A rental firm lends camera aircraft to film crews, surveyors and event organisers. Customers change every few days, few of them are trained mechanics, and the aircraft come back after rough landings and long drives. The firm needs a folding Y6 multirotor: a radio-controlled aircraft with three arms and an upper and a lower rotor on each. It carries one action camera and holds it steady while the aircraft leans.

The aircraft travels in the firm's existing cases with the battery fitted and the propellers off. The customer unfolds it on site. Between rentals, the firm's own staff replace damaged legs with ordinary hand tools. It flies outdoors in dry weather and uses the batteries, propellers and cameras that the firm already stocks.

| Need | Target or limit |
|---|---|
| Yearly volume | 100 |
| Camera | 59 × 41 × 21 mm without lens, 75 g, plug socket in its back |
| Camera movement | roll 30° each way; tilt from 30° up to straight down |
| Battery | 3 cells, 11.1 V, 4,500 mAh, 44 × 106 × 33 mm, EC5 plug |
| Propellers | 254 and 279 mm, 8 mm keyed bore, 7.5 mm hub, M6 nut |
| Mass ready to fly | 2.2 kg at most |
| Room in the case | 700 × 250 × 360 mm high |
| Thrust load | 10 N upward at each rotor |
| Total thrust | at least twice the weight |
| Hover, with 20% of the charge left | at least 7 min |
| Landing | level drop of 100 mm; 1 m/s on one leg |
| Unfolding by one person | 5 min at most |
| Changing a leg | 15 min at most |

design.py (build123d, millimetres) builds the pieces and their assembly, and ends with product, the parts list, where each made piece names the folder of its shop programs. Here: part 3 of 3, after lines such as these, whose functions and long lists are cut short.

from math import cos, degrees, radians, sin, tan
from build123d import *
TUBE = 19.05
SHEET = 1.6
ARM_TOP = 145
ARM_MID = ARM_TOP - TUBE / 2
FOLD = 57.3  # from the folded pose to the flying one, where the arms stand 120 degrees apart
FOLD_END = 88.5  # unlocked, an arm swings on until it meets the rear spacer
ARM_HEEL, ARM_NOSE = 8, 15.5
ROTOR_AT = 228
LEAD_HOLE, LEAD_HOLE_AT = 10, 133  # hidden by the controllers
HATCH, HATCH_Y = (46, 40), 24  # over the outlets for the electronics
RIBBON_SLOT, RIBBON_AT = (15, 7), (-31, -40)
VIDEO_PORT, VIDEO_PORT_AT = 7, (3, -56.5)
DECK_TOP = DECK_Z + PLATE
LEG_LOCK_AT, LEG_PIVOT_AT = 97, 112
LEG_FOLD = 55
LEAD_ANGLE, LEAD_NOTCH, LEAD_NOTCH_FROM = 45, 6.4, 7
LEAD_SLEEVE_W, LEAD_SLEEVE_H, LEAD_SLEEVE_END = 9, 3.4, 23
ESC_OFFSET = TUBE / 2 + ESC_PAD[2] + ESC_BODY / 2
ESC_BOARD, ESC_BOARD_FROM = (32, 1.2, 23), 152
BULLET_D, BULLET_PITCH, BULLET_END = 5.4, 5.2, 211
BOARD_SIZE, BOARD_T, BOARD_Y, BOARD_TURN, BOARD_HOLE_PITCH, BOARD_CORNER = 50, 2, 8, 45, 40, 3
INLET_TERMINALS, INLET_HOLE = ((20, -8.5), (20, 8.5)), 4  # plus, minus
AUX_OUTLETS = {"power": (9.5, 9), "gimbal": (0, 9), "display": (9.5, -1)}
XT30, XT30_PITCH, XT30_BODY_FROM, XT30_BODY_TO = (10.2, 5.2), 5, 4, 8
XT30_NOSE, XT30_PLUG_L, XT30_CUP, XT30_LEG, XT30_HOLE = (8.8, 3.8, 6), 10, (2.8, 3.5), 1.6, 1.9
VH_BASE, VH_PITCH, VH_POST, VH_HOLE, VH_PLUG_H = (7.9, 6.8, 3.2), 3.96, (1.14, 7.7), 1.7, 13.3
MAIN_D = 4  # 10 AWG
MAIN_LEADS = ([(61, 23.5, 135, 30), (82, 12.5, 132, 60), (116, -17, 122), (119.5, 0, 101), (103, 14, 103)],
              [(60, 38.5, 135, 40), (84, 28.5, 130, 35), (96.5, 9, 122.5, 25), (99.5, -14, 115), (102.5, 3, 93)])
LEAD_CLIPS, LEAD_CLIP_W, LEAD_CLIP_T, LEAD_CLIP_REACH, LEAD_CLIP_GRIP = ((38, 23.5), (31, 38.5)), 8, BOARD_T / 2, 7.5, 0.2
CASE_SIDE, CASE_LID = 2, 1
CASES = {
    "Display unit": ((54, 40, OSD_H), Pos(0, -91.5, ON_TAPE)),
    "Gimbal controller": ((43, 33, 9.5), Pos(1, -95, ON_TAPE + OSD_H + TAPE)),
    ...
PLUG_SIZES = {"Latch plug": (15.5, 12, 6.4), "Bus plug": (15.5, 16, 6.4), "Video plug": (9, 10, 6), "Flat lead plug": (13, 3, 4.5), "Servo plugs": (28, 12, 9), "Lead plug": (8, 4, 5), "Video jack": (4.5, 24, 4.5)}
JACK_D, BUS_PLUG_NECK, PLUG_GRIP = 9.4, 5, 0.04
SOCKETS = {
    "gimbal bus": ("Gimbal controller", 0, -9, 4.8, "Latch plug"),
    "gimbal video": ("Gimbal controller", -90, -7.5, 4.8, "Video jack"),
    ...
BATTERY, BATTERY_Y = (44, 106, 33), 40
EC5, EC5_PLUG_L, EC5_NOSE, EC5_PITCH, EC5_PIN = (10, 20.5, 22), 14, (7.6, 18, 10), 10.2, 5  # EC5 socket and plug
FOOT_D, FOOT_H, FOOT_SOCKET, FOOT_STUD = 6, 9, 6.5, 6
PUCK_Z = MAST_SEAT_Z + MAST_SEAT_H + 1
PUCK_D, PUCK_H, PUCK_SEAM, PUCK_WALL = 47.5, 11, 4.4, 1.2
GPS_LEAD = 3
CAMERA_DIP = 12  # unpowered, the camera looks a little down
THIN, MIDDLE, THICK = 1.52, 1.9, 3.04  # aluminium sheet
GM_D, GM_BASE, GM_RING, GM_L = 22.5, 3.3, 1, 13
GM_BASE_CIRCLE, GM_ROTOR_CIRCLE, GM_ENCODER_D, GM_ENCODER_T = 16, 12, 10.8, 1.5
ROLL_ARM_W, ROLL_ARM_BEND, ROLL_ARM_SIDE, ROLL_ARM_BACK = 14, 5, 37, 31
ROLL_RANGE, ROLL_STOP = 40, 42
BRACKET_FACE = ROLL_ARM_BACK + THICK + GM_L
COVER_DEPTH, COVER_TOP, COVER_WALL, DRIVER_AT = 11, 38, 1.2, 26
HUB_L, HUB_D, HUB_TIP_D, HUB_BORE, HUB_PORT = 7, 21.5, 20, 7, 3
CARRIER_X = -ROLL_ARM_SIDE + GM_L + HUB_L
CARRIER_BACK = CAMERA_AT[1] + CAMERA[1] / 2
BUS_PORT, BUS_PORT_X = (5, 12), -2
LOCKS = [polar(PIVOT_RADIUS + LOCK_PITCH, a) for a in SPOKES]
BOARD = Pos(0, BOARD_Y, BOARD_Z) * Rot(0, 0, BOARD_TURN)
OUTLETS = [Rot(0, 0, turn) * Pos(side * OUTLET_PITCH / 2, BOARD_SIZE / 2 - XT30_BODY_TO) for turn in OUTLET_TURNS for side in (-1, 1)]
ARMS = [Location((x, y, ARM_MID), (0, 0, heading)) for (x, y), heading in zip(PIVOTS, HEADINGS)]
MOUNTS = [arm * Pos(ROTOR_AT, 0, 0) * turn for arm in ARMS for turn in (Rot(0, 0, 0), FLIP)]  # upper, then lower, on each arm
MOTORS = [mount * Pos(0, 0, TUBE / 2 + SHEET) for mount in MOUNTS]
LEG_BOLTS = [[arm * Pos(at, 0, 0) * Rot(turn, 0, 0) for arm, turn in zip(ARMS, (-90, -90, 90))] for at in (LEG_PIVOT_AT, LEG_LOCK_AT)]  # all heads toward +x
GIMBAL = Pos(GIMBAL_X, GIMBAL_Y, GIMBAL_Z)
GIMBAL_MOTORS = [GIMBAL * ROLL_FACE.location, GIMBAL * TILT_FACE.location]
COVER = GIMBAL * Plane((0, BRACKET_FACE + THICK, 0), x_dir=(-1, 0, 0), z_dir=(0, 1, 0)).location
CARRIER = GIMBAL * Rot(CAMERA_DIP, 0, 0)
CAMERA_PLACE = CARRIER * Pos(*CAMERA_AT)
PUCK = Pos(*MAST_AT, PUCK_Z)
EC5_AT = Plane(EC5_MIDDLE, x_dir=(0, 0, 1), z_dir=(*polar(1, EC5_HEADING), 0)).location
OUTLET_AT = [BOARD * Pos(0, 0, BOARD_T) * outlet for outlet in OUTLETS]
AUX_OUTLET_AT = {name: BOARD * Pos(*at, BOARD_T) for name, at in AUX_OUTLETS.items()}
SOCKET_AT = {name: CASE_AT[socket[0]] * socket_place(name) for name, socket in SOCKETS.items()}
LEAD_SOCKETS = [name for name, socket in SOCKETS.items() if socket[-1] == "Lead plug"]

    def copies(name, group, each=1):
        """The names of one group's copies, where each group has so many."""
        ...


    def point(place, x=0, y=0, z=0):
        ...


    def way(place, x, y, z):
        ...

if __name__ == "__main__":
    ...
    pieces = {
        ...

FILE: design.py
        "Cover screw": {"bought": "TAPPING 2.2x9.5"},
    }

    # ------------------------------------------------------------ bodies, joins and joints

    ARM_NAMES = ("left", "right", "tail")
    TUBES = ("Front arm-1", "Front arm-2", "Tail arm-1")
    SLEEVES = (copies("Bolt sleeve", 0, 4), copies("Bolt sleeve", 1, 4), ["Bolt sleeve-9", "Tapped sleeve-1", "Bolt sleeve-10", "Bolt sleeve-11"])
    ARM_BODIES = ("left arm", "right arm", "frame")
    ROTOR_NAMES = [f"{name} {level} rotor" for name in ARM_NAMES for level in ("upper", "lower")]

    def stator_of(m):
        return [f"{name}-{m + 1}" for name in ("Motor base", "Stator core", "Stator winding", "Stator lead sleeve")] + copies("Bearing outer ring", m, 2)

    def rotor_of(m):
        return [f"{name}-{m + 1}" for name in ("Bell", "Flux ring", "Magnet set", "Motor shaft", "Shaft clip")] + copies("Shim", m, 2) + copies("Bearing inner ring", m, 2)

    def controller_of(m):
        return [f"{name}-{m + 1}" for name in ("Controller sleeve", "Controller board", "Controller heat plate")] + copies("Controller capacitor", m, 2)

    def gimbal_stator_of(g):
        return [f"Gimbal motor {name}-{g + 1}" for name in ("base", "ring", "stator", "encoder")] + copies("Gimbal motor bearing", g, 2)

    def on_arm(k):
        counts = {"Lead grommet": 2, "Heel bush": 1, "Motor plate": 2, "Mount spacer": 3, "Mount bolt": 3, "Mount nut": 3, "Motor screw": 4, "Controller pad": 2}
        return [TUBES[k], *SLEEVES[k], *(c for name, each in counts.items() for c in copies(name, k, each)), *(c for m in (2 * k, 2 * k + 1) for c in stator_of(m) + controller_of(m))]

    bodies = {
        "frame": ["Bottom plate-1"],
        **{ARM_BODIES[k]: on_arm(k) for k in (0, 1)},
        **{f"{ARM_NAMES[k]} lock bolt": copies("Lock bolt", k) for k in (0, 1)},
        **{f"{name} leg": copies("Leg plate", k, 2) + copies("Leg spacer", k, 4) + copies("Leg screw", k, 8) + [f"Leg {part}-{k + 1}" for part in ("pivot bolt", "pivot nut")] for k, name in enumerate(ARM_NAMES)},
        **{f"{ARM_NAMES[k]} lock nut": copies("Thumb nut", 3 + k) for k in (0, 1)},
        **{f"{name} leg lock nut": copies("Leg lock nut", k) for k, name in enumerate(ARM_NAMES)},
        **{f"{name} leg lock bolt": copies("Leg lock bolt", k) for k, name in enumerate(ARM_NAMES)},
        **{name: rotor_of(m) for m, name in enumerate(ROTOR_NAMES)},
        "roll arm": ["Roll arm-1", "Roll bush-1", "Stop screw-1", "Roll stop screw-1", "Gimbal motor rotor-1", "Motor cap-1", *copies("Roll arm screw", 0, 3), *copies("Cap screw", 0, 3), *gimbal_stator_of(1)],
        "camera carrier": ["Camera carrier-1", "Gimbal motor rotor-2", "Tilt hub-1", "Tilt bush-1", "Hub bush-1", "Camera board-1", "Camera body-1", "Camera face-1", "Camera clamp-1", *copies("Hub screw", 0, 3), *copies("Clamp screw", 0, 2)],
    }

    TAPED = [("Box pad-1", "Top plate-1", "Display unit case-1"), ("Box pad-2", "Display unit case-1", "Gimbal controller case-1"),
             *((pad, "Top plate-1", "Flight controller case-1") for pad in copies("Mounting pad", 0, 4)), ("Mounting pad-5", "Roll bracket-1", "Driver board-1"),
             ("Small pad-1", "Top plate-1", "Power unit case-1"), ("Small pad-2", "Top plate-1", "Receiver case-1"),
             ("Small pad-3", "Bottom plate-1", "Transmitter case-1"), ("Small pad-4", "Bottom plate-1", "Status lamp case-1"), ("Seat pad-1", "Mast seat-1", "Puck bottom-1"),
             *((f"Controller pad-{m + 1}", TUBES[m // 2], f"Controller sleeve-{m + 1}") for m in range(6))]
    PLUGS = {f"{plug}-{LEAD_SOCKETS.index(name) + 1 if name in LEAD_SOCKETS else 1}": (case, way(SOCKET_AT[name], 0, 1, 0)) for name, (case, *_, plug) in SOCKETS.items() if plug}
    OUTLET_KINDS = (("Controller", len(OUTLETS)), ("Supply", len(AUX_OUTLETS)))
    BOARD_SOCKETS = [socket for kind, count in OUTLET_KINDS for socket in copies(f"{kind} socket", 0, count)]
    joins = [
        *([pad, other, "glue"] for pad, *others in TAPED for other in others),
        # Plugs are pushed in by hand and held by their sprung contacts
        *([plug, f"{case} case-1", "press"] for plug, (case, _) in PLUGS.items()), ["Battery plug-1", "Battery socket-1", "press"],
        *([f"{kind} plug-{k + 1}", f"{kind} socket-{k + 1}", "press"] for kind, count in OUTLET_KINDS for k in range(count)),
        *([socket, "Distribution board-1", "solder"] for socket in BOARD_SOCKETS),
        *([sleeve, tube, "glue"] for tube, sleeves in zip(TUBES, SLEEVES) for sleeve in sleeves),
        ["Battery pad-1", "Bottom plate-1", "glue"],
        ["Mast-1", "Mast foot-1", "glue"], ["Mast-1", "Mast seat-1", "glue"],
        ["Cable tie-1", "Mast-1", "tie"], ["Plug tie-1", "Bus plug-1", "tie"], ["Safety cord-1", "Bottom plate-1", "tie"],
        *([f"Heel bush-{k + 1}", tube, "press"] for k, tube in enumerate(TUBES)),
        ["Bracket bush-1", "Roll bracket-1", "press"], ["Roll bush-1", "Roll arm-1", "press"], ["Tilt bush-1", "Tilt hub-1", "press"], ["Hub bush-1", "Tilt hub-1", "press"],
        ["Camera board-1", "Camera carrier-1", "glue"],
    ]

    NUT_OFF, BOLT_OUT = 66 * 360, 31

    def lock(name, on, bolt):
        """A bolt that locks a fold: its nut is screwed off, and then it is drawn out. While an arm is folded, its bolt is only parked in the plates."""
        return [{"name": f"{name} bolt", "type": "slide", "on": on, "moves": f"{name} bolt", "at": point(bolt), "axis": way(bolt, 0, 0, 1), "range": [0, BOLT_OUT], "comes_out": True, "after": {f"{name} nut": NUT_OFF}},
                {"name": f"{name} nut", "type": "screw", "on": f"{name} bolt", "moves": f"{name} nut", "at": point(bolt), "axis": way(bolt, 0, 0, -1), "pitch": 0.5, "range": [0, NUT_OFF], "comes_out": True}]

    def unlocked(name):
        return {f"{name} lock nut": NUT_OFF, f"{name} lock bolt": BOLT_OUT}

    def unfolded(*names):
        return {joint: value for name in names if name != "tail" for joint, value in {**unlocked(name), f"{name} fold": FOLD}.items()}

    # An arm locks for flight at FOLD. The gimbal's ranges are its controller's; each of its axes has a hard stop beyond them.
    joints = [
        *(joint for k in (0, 1) for joint in lock(f"{ARM_NAMES[k]} lock", "frame", Pos(*LOCKS[k], ARM_MID))),
        *({"name": f"{ARM_NAMES[k]} fold", "type": "hinge", "on": "frame", "moves": ARM_BODIES[k], "at": point(ARMS[k]), "axis": [0, 0, 2 * k - 1], "range": [0, FOLD_END],
           "after": unlocked(ARM_NAMES[k]), "holds_by": ["Top plate-1", TUBES[k]]} for k in (0, 1)),
        *({"name": f"{name} leg fold", "type": "hinge", "on": ARM_BODIES[k], "moves": f"{name} leg", "at": point(LEG_BOLTS[0][k]), "axis": way(ARMS[k], 0, -1, 0), "range": [0, LEG_FOLD],
           "after": {**unfolded(name), **unlocked(f"{name} leg")}, "lifted": True, "holds_by": [f"Leg plate-{2 * k + 1}", TUBES[k]]} for k, name in enumerate(ARM_NAMES)),
        *(joint for k, name in enumerate(ARM_NAMES) for joint in lock(f"{name} leg lock", f"{name} leg", LEG_BOLTS[1][k])),
        *({"name": name, "type": "hinge", "on": ARM_BODIES[m // 2], "moves": name, "at": point(MOTORS[m]), "axis": way(MOTORS[m], 0, 0, 1)} for m, name in enumerate(ROTOR_NAMES)),
        {"name": "roll", "type": "hinge", "on": "frame", "moves": "roll arm", "at": point(GIMBAL_MOTORS[0], z=GM_L / 2), "axis": [0, 1, 0], "range": [-ROLL_RANGE, ROLL_RANGE], "after": unfolded("left", "right")},
        {"name": "tilt", "type": "hinge", "on": "roll arm", "moves": "camera carrier", "at": point(GIMBAL_MOTORS[1], z=GM_L / 2), "axis": [-1, 0, 0], "range": [CAMERA_DIP - 130, CAMERA_DIP + 45]},
    ]

    # 850 rpm/V is 0.011 N m/A. Less 0.5 A of losses that is 0.16 N m at 15 A and 0.21 at the winding's 20 A; 9,400 rpm unloaded on 11.1 V.
    # At full throttle an upper propeller takes 14 A and a lower one 18.5 A; the three coaxial pairs then give about 50 N against a weight of 20 N.
    # The gimbal is balanced about both axes to within 0.001 N m.
    drives = [
        *({"joint": name, "by": [f"Stator core-{m + 1}", f"Magnet set-{m + 1}"], "rated": 0.16, "peak": 0.21, "speed": 9400 * 6} for m, name in enumerate(ROTOR_NAMES)),
        *({"joint": name, "by": [f"Gimbal motor stator-{g + 1}", f"Gimbal motor rotor-{g + 1}"], "rated": 0.02, "peak": 0.03, "speed": 90} for g, name in enumerate(("roll", "tilt"))),
    ]

    # ------------------------------------------------------------ order of assembly

    ABOVE, BELOW, AHEAD, BEHIND, LEFT, RIGHT = [0, 0, 1], [0, 0, -1], [0, -1, 0], [0, 1, 0], [-1, 0, 0], [1, 0, 0]

    def put(names, side=None, travel=40):
        return {"put": [names] if isinstance(names, str) else names, **({"from": side, "travel": travel} if side else {})}

    def cased(name):
        return [f"{name} case-1", f"{name} board-1"] + ["Transmitter antenna-1"] * (name == "Transmitter")

    def arm_groups(k):
        name, upper, lower = ARM_NAMES[k], 2 * k, 2 * k + 1
        flanks = [way(ARMS[k], 0, side, 0) for side in (1, -1)]
        head, tip = way(LEG_BOLTS[0][k], 0, 0, 1), way(LEG_BOLTS[0][k], 0, 0, -1)
        return [
            {"group": f"{name} lower mount", "steps": [put(stator_of(lower) + rotor_of(lower)), put(f"Motor plate-{lower + 1}", ABOVE, 10), put(copies("Motor screw", lower, 2), ABOVE, 10)]},
            {"group": f"{name} leg", "steps": [put(f"Leg plate-{upper + 1}"), put(copies("Leg spacer", k, 4), flanks[1], 10), put(copies("Leg screw", upper, 4), flanks[0], 12),
                                               put(f"Leg plate-{lower + 1}", flanks[1], 10), put(copies("Leg screw", lower, 4), flanks[1], 12)]},
            {"group": f"{name} arm", "steps": [
                put(TUBES[k]), put(SLEEVES[k][:2], ABOVE, 22), put(SLEEVES[k][2:], flanks[0], 22), put(f"Heel bush-{k + 1}", way(ARMS[k], -1, 0, 0), 10),
                put(f"Motor plate-{upper + 1}", ABOVE, 10), put(stator_of(upper) + rotor_of(upper), ABOVE, 10), put(copies("Motor screw", upper, 2), BELOW, 30),
                put(copies("Mount bolt", k, 3), ABOVE, 70), put(copies("Mount spacer", k, 3), BELOW, 30), put(f"@{name} lower mount", BELOW, 15), put(copies("Mount nut", k, 3), BELOW, 45),
                *(step for m, flank in zip((upper, lower), flanks) for step in (put([f"Lead grommet-{m + 1}", f"Controller pad-{m + 1}"], flank, 20), put(controller_of(m), flank, 20))),
                put(f"@{name} leg", BELOW, 30), put([f"Leg pivot bolt-{k + 1}", f"Leg lock bolt-{k + 1}"], head, 40), put([f"Leg pivot nut-{k + 1}", f"Leg lock nut-{k + 1}"], tip, 20)]},
        ]

    order = [
        *(group for k in range(3) for group in arm_groups(k)),
        {"group": "roll arm", "steps": [put("Roll arm-1"), put("Stop screw-1", BEHIND, 16)]},
        {"group": "gimbal", "steps": [
            put("Roll bracket-1"), put("Bracket bush-1", BEHIND, 10), put(gimbal_stator_of(0) + ["Gimbal motor rotor-1"], AHEAD, 40), put(copies("Roll motor screw", 0, 3), BEHIND, 10),
            put("Mounting pad-5", BEHIND, 10), put("Driver board-1", BEHIND, 10), put("Driver cover-1", BEHIND, 20), put(copies("Cover screw", 0, 4), AHEAD, 40),
            put("@roll arm", AHEAD, 30), put("Roll bush-1", AHEAD, 10), put(copies("Roll arm screw", 0, 3), AHEAD, 50), put("Roll stop screw-1", AHEAD, 50),
            put(gimbal_stator_of(1) + ["Gimbal motor rotor-2"], RIGHT, 70), put("Motor cap-1", LEFT, 10), put(copies("Cap screw", 0, 3), LEFT, 20),
            put("Tilt hub-1", RIGHT, 60), put("Hub bush-1", RIGHT, 15), put("Tilt bush-1", way(CARRIER, 0, 1, 0), 10), put("Camera carrier-1", RIGHT, 60), put(copies("Hub screw", 0, 3), RIGHT, 60), put("Camera board-1", way(CARRIER, 0, 1, 0), 9),
            put(["Camera body-1", "Camera face-1"], way(CARRIER, 0, -1, 0)), put("Camera clamp-1", way(CARRIER, 0, -1, 0)), put(copies("Clamp screw", 0, 2), way(CARRIER, 0, 1, 0), 10),
            put("Lower damper plate-1", ABOVE, 10), put(copies("Bracket screw", 0, 2), ABOVE, 10), put(copies("Damper", 0, 4), ABOVE, 15), put("Upper damper plate-1", ABOVE, 10)]},
        *({"group": name, "steps": [put(cased(name)), *(put(plug, side, 12) for plug, (case, side) in PLUGS.items() if case == name)]} for name in CASES),
        {"group": "puck", "steps": [put("Puck bottom-1"), put(["Navigation board-1", "Patch antenna-1"], ABOVE, 10), put("Puck grommet-1", ABOVE, 10), put("Puck top-1", ABOVE, 10),
                                    put(copies("Puck screw", 0, 4), BELOW, 10)]},

        {"group": "deck", "steps": [put("Deck-1"), put("Mast foot-1", ABOVE, 10), put("Mast washer-1", BELOW, 10), put("Mast nut-1", BELOW, 10), put("Mast-1", ABOVE, 10), put("Mast seat-1", ABOVE, 10),
                                    put("Seat pad-1", ABOVE, 10), put("@puck", ABOVE, 10), {"put": ["Cable tie-1"], "in_place": "tied"}]},
        {"group": "board", "steps": [put("Distribution board-1"), put(BOARD_SOCKETS, ABOVE, 10)]},
        put("Bottom plate-1"), {"put": copies("Battery strap", 0, 2), "in_place": "threaded"},
        put(copies("Board screw", 0, 6), BELOW, 15), put(copies("Board spacer", 0, 6), ABOVE, 15), put("@board", ABOVE, 15), put(copies("Lead clip", 0, 2), ABOVE, 15), put(copies("Board nut", 0, 6), ABOVE, 15),
        put(copies("Gimbal standoff", 0, 2), ABOVE, 30), put("@gimbal", BELOW, 20), put(copies("Gimbal screw", 0, 2), BELOW, 15), {"put": ["Safety cord-1"], "in_place": "tied"}, put(copies("Body spacer", 0, 5), ABOVE, 30),
        put("@left arm", LEFT, 80), put("@right arm", RIGHT, 80), put("@tail arm", BEHIND, 60), put(copies("Pivot bolt", 0, 3), BELOW, 40),
        # The speed controllers are plugged in while the frame is still open; later their plugs are reached through the bottom plate's windows and the open side.
        *({"put": [f"Controller plug-{m + 1}"], "path": [[XT30_NOSE[2] * 1.2 * v for v in way(place, 0, 1, 0)], [0, 0, 30]]} for m, place in enumerate(OUTLET_AT)),
        put("Top plate-1", ABOVE, 30), put(copies("Thumb nut", 0, 3), ABOVE, 20), put([*copies("Standoff screw", 0, 2), "Tail screw-1"], ABOVE, 15),
        put([*copies("Body bolt", 0, 4), *copies("Lock bolt", 0, 2), "Gimbal bolt-1"], ABOVE, 35), put(["Body nut-1", "Body nut-2", "Tail screw-2", "Thumb nut-4", "Thumb nut-5"], BELOW, 130),
        {"put": ["Body nut-3", "Body nut-4", "Gimbal nut-1"], "path": [[0, 0, -8], [0, -200, 0]]},
        put(["Box pad-1", *copies("Mounting pad", 0, 4), "Small pad-1", "Small pad-2"], ABOVE, 30), put(["Small pad-3", "Small pad-4", "Battery pad-1"], BELOW, 30),
        put("@Display unit", ABOVE), put("Box pad-2", ABOVE), *(put(f"@{name}", ABOVE) for name in ("Gimbal controller", "Flight controller", "Power unit", "Receiver")),
        put("@Transmitter", BELOW, 70), put("@Status lamp", BELOW, 70), put(copies("Supply plug", 0, 3), ABOVE, 35), {"put": ["Plug tie-1"], "in_place": "tied"},
        put(copies("Deck post", 0, 3), ABOVE, 30), put("@deck", ABOVE, 20), put(copies("Deck screw", 0, 3), ABOVE, 10),
        # The battery leads come soldered to board and socket, and the P-clips open to go round them. The straps are opened for the pack, and the socket is pushed on its plug last.
        put(["Battery-1", "Battery plug-1"], BELOW, 130), put("Battery socket-1", way(EC5_AT, 0, 0, 1), 40),
    ]

    # ------------------------------------------------------------ cables

    def via(body, place, *corners):
        """Corners of a cable's way on one body: x, y, z in the frame of place, and a bend radius if it isn't the usual one."""
        return [(body, Vector(point(place, *corner[:3])), corner[3:]) for corner in corners]

    def framed(*corners):
        return via("frame", Pos(), *corners)

    def cable(d, colour, *stretches):
        """Straight from corner to corner, with a bend of a little over three diameters' radius at each."""
        corners = [corner for stretch in stretches for corner in stretch]
        legs = [b[1] - a[1] for a, b in zip(corners, corners[1:])]
        needs = [0, *((corner[2] or [3.2 * d])[0] * tan(radians(a.get_angle(b) / 2)) for corner, a, b in zip(corners[1:], legs, legs[1:])), 0]
        room = [1, *(min(1, leg.length / (a + b + 1e-9)) for leg, a, b in zip(legs, needs, needs[1:])), 1]
        reach = [need * min(a, b) for need, a, b in zip(needs, room, room[1:])]
        through = []
        for k, leg in enumerate(legs):
            along = leg.normalized()
            ends = [(corners[k][0], corners[k][1] + along * reach[k]), (corners[k + 1][0], corners[k + 1][1] - along * reach[k + 1])]
            if (ends[1][1] - ends[0][1]).length < 1:
                ends = [ends[0] if k == 0 else ends[1] if k == len(legs) - 1 else (ends[0][0], (ends[0][1] + ends[1][1]) / 2)]
            through += [[body, [round(v, 2) for v in at], [round(v, 3) for v in along]] for body, at in ends]
        return {"d": d, "finish": f"{colour} rubber", "through": through}

    def plug_end(socket, x=0, z=0, beyond=0):
        return via("frame", SOCKET_AT[socket], (x, PLUG_SIZES.get(SOCKETS[socket][-1], (0, -CASE_SIDE))[1] + beyond, z))

    RED, DARK, PALE = "#c4262a", "black", "#d9d9d2"
    PHASE_D, SUPPLY_D, SIGNAL_D, AUX_D, BUS_D, FLAT_D, FINE_D, PIGTAIL_D = 1.8, 2.2, 1.2, 2.4, 3, 1.25, 1, 1.5

    def phase_lead(m, k):
        """Over the motor plate's edge, back between tube and spacer, and into its bullet plug; k is -1, 0 or 1."""
        body, exit_at, high = ARM_BODIES[m // 2], MOUNTS[m] * Rot(0, 0, LEAD_ANGLE), TUBE / 2 + SHEET + LEAD_SLEEVE_H / 2 + 0.2
        level, lane, across, turn = k * BULLET_PITCH, TUBE / 2 + 3, 2.6 * k, LEAD_SLEEVE_END + 3.2 * PHASE_D
        low = min(level, high - 6.4 * PHASE_D)
        return cable(PHASE_D, DARK, via(body, exit_at, (LEAD_SLEEVE_END, across, high), (turn, across, high), (turn, across, low)),
                     via(body, MOUNTS[m], (lane - across / sin(radians(LEAD_ANGLE)), lane, low), (-4, lane, level), (-12, ESC_OFFSET, level), (BULLET_END - ROTOR_AT, ESC_OFFSET, level)))

    def through_arm(m, z, lane):
        """From between a controller's capacitors through the grommet, past the bolts' sleeves inside the tube, and out at the heel."""
        side, k = 1 - 2 * (m % 2), m // 2
        return via(ARM_BODIES[k], ARMS[k], (ESC_BOARD_FROM, side * ESC_OFFSET, z), (LEAD_HOLE_AT + 4, side * ESC_OFFSET, z), (LEAD_HOLE_AT - 3, side * lane[0], z),
                   (LEG_PIVOT_AT + 6, side * lane[0], lane[1]), (-ARM_HEEL - 12, side * lane[0], lane[1]))

    def controller_leads(m):
        leads, cup, mid = [], XT30_BODY_TO + XT30_PLUG_L + XT30_CUP[1], XT30[1] / 2
        for colour, pole in ((RED, 1), (DARK, -1)):
            x = pole * XT30_PITCH / 2
            loop = [(x + 13, cup + 7.5, mid + (3 + 2 * (m % 2)) * pole)] if m >= 4 else []
            leads.append(cable(SUPPLY_D, colour, through_arm(m, 1.7 * pole, (4.5, 4.5 * pole)), via("frame", OUTLET_AT[m], *loop, (x, cup + 7.5, mid), (x, cup, mid))))
        x, _, z = point(SOCKET_AT["servo bank"], (-10.7, -12.5, 12.5, 10.7, -3, 4)[m], 0, -2)
        leads.append(cable(SIGNAL_D, PALE, through_arm(m, 0, (6.3, 6.3)), framed((x, HATCH_Y + 5, ARM_TOP - 2), (x, HATCH_Y + 5, z)), plug_end("servo bank", x, -2)))
        return leads

    def flat_lead(k):
        """One of the eight cores from the gimbal controller to the driver board; k counts from the middle."""
        off, (x, y) = k * (FLAT_D + 0.05), RIBBON_AT
        socket = point(COVER, 0, DRIVER_AT, COVER_DEPTH)
        return cable(FLAT_D, DARK, plug_end("gimbal lead", off), framed((-43 + off, -100 + off, 163, 9 - off), (-42 + off, -76, 153), (x + off, y, 153), (x + off, y, 114),
                                                                         (socket[0] + off, y + 8, 104), (socket[0] + off, y + 8, socket[2]), (socket[0] + off, *socket[1:])))

    def gimbal_lead(z):
        """From the driver board through the hollow roll shaft, along the roll arm and into its slot."""
        inner, sunk, behind = 1 - ROLL_ARM_SIDE, 0.6 - ROLL_ARM_SIDE - THICK, BRACKET_FACE + THICK + 4
        return (via("frame", GIMBAL, (2 * z, behind - 0.8, DRIVER_AT - 9), (0, behind, z), (0, BRACKET_FACE - 2, z))
                + via("roll arm", GIMBAL, (0, ROLL_ARM_BACK - 1, z), (inner, ROLL_ARM_BACK - 1, z, 4.5), (inner, 17.5, z), (sunk, 12.5, z)))

    def to_outlet(name, pole, over):
        """Down through the top plate's hatch into a supply plug, from the height over; pole is 1 for plus and -1 for minus."""
        top = point(AUX_OUTLET_AT[name], -pole * VH_PITCH / 2, 0, VH_BASE[2] + VH_PLUG_H)
        return framed((*top[:2], over), top)

    def pack_lead(pole):
        """From the pack's front round its right corner into its plug."""
        front, pin = BATTERY_Y - BATTERY[1] / 2, pole * EC5_PITCH / 2
        x, _, z = point(EC5_AT, pin, 0, -EC5_PLUG_L - 18)
        return framed((4, front, z), (4, front - 13, z), (x, front - 13, z)) + via("frame", EC5_AT, (pin, 0, -EC5_PLUG_L - 18), (pin, 0, -EC5_PLUG_L))

    def main_lead(k, pole):
        """From its land on the board through its clip, out at the right, and back under the edge to the socket."""
        (x, y, z), clip_y, pin = point(BOARD, *INLET_TERMINALS[k], BOARD_T + MAIN_D / 2), LEAD_CLIPS[k][1], pole * EC5_PITCH / 2
        return framed((x, y, z), (x + clip_y - y, clip_y, z), *MAIN_LEADS[k]) + via("frame", EC5_AT, (pin, 0, EC5[2] + 20), (pin, 0, EC5[2]))

    # Rails:
    #   11.1 V, 25 A in a hover, 100 A at full throttle and 122 A with every motor at its peak: battery (180 A) -> EC5 pair (120 A, 150 A for seconds), which is the only switch and stop
    #   -> 10 AWG leads -> distribution board. No fuse lies in this path, as it would stop all six motors at once.
    #   The pack has no protection board and is charged off the aircraft; the flight controller lands at 10.5 V, and the speed controllers cut off at 9 V.
    #   11.1 V, 20 A each: board -> XT30 pairs (30 A) -> 16 AWG pairs through the arms -> six speed controllers (30 A) -> three phase leads each -> motors (sensorless, no brake).
    #   11.1 V, 2 A in all, through three fuses on the board, so that a fault in the camera gear leaves the flight controller its supply:
    #   3 A -> power unit; 2 A -> gimbal controller; 1 A -> display unit -> its video lead -> video transmitter.
    #   5 V, 3 A: power unit -> flight controller (gyroscopes, accelerometers, barometer), navigation puck, status lamp and receiver.
    #   12 V, 1 A: gimbal controller -> flat lead -> driver board -> roll and tilt motors with their encoders, inertial sensor, and its plug in the camera.
    # Signals: flight controller -> one pulse lead to each speed controller; CAN to gimbal controller and display unit; video from camera to display unit to transmitter.
    cables = [
        *(phase_lead(m, k) for m in range(6) for k in (-1, 0, 1)),
        *(lead for m in range(6) for lead in controller_leads(m)),
        *(cable(MAIN_D, colour, pack_lead(pole)) for colour, pole in ((RED, 1), (DARK, -1))),
        *(cable(MAIN_D, colour, main_lead(k, pole)) for k, (colour, pole) in enumerate(((RED, 1), (DARK, -1)))),
        cable(AUX_D, RED, plug_end("gimbal supply", -1.3), framed((31, -101, 165), (30, -90, 159), (30, -72, 159), (32, -52, 157), (19, -28, 164), (19, -2, 164)), to_outlet("gimbal", 1, 164)),
        cable(AUX_D, DARK, plug_end("gimbal supply", 1.3), framed((34, -104, 165), (33, -90, 159), (33, -72, 159), (35, -52, 157), (22, -27, 164), (22, 0, 164)), to_outlet("gimbal", -1, 165)),
        cable(AUX_D, RED, plug_end("display supply", 1.3), framed((45, -98, 153, 14), (54, -77, 151, 25), (50, -49, 151), (35, -35, 155), (28, -26, 161), (28, 11, 160.5)), to_outlet("display", 1, 160.5)),
        cable(AUX_D, DARK, plug_end("display supply", -1.3), framed((43, -95, 152, 12), (51, -77, 149.5, 25), (47, -51, 151), (32, -37, 155), (25, -26, 161), (25, 15, 164)), to_outlet("display", -1, 163)),
        cable(AUX_D, RED, plug_end("power supply", -1.3), framed((53.5, 7.3, 154), (53.5, 26, 149), (28, 27, 149), (16, 24, 161)), to_outlet("power", 1, 161)),
        cable(AUX_D, DARK, plug_end("power supply", 1.3), framed((56.5, 4.7, 154), (56, 27, 149), (28, 31, 149), (16, 27, 161)), to_outlet("power", -1, 161)),
        cable(PIGTAIL_D, "#d8c020", plug_end("display out"), framed((*VIDEO_PORT_AT, 154), (*VIDEO_PORT_AT, 135), (-12, -27, 135), (-12, -27, 117.5)), plug_end("transmitter", beyond=12), plug_end("transmitter")),
        cable(BUS_D, DARK, plug_end("gimbal video"), framed((58, -87, 165.5, 11), (57, -53, 165, 20), (36, -40, 165), (30, 26, 165), (-36, 26, 165), (-42, -28, 163), (-56, -43, 162), (-38, -82, 160), (-36, -90, 154)), plug_end("display in")),
        cable(BUS_D, DARK, plug_end("display bus", beyond=BUS_PLUG_NECK), framed((56, -76, 154.5), (52, -55, 157, 20), (39, -45, 160), (39, -35, 160)), plug_end("power bus")),
        cable(2, DARK, plug_end("gimbal bus"), plug_end("gimbal bus", beyond=3), plug_end("controller bus", beyond=3), plug_end("controller bus")),
        cable(PIGTAIL_D, DARK, plug_end("power out"), plug_end("power out", beyond=6), plug_end("servo bank", 12.5, 0.5, 18), plug_end("servo bank", 12.5, 0.5)),
        cable(PIGTAIL_D, DARK, plug_end("receiver"), plug_end("receiver", beyond=8), plug_end("servo bank", -12.5, 0.5, 14), plug_end("servo bank", -12.5, 0.5)),
        cable(AUX_D, DARK, plug_end("lamp"), framed((44.5, 37, 118), (61, 31, 118), (60, 30, 154), (60, -12, 154)), plug_end("power lamp")),
        cable(GPS_LEAD, DARK, via("frame", PUCK, (0, -18, PUCK_SEAM), (0, -37, PUCK_SEAM, 6), (-6, -35, -7, 6), (-6, 2, -6), (-5, 3.6, -20), (0, 3.6, -30), (0, 3.6, DECK_TOP + FOOT_H + 3 - PUCK_Z)),
              framed((47, 37.5, 174), (44, 35, 153)), plug_end("navigation")),
        *(flat_lead(k - 3.5) for k in range(8)),
        cable(FINE_D, RED, via("frame", COVER, (-4, DRIVER_AT - 9, 3.2), (-4, 0, 3.2), (-4, 0, GM_ENCODER_T - THICK))),
        cable(FINE_D, DARK, gimbal_lead(0.6), via("roll arm", GIMBAL, (-ROLL_ARM_SIDE - GM_ENCODER_T - FINE_D / 2, 3.5, 0.6))),
        cable(FINE_D, DARK, gimbal_lead(-0.4), via("roll arm", GIMBAL, (0.6 - ROLL_ARM_SIDE - THICK, 0, -0.4), (4 - ROLL_ARM_SIDE, 0, 0)),
              via("camera carrier", CARRIER, (CARRIER_X - HUB_L / 2, 0, 0), (CARRIER_X - HUB_L / 2, CARRIER_BACK + 5, 0), (BUS_PORT_X + 2.5, CARRIER_BACK + 5, 0))),
    ]

    SPIN, THRUST = 1440, 10
    product = {
        "name": "Folding Y6 camera multirotor",
        "yearly": 100,
        "pieces": pieces,
        "bodies": bodies,
        "joins": joins,
        "joints": joints,
        "drives": drives,
        "tools": [{"on": "Camera carrier-1", "at": point(CAMERA_PLACE), "payload_kg": 0.075}],
        "balances": True,
        "cables": cables,
        "order": order,
        "show": [
            {"move": {"left lock nut": NUT_OFF, "right lock nut": NUT_OFF}, "seconds": 0.3},
            {"move": {"left lock bolt": BOLT_OUT, "right lock bolt": BOLT_OUT}, "seconds": 0.3},
            {"move": {"left fold": FOLD, "right fold": FOLD}, "seconds": 1.4},
            {"move": {"left lock bolt": 0, "right lock bolt": 0}, "seconds": 0.3},
            {"move": {"left lock nut": 0, "right lock nut": 0}, "seconds": 0.3},
            *({"move": {**{name: (k + 1) * SPIN for name in ROTOR_NAMES}, "roll": roll, "tilt": tilt}, "seconds": 1.2, "steady": True} for k, (roll, tilt) in enumerate(((25, CAMERA_DIP - 90), (-25, CAMERA_DIP + 30), (0, CAMERA_DIP)))),
        ],
        # The flying mass is under 2 kg; without its six propellers it is estimated at 1,900 g.
        "spec": {"grams": 1900, "volts": 11.1, "mates": [[bell, "M6"] for bell in copies("Bell", 0, 6)],
                 "loads": [{"on": bell, "newtons": THRUST, "way": ABOVE} for bell in copies("Bell", 0, 6)]},
    }
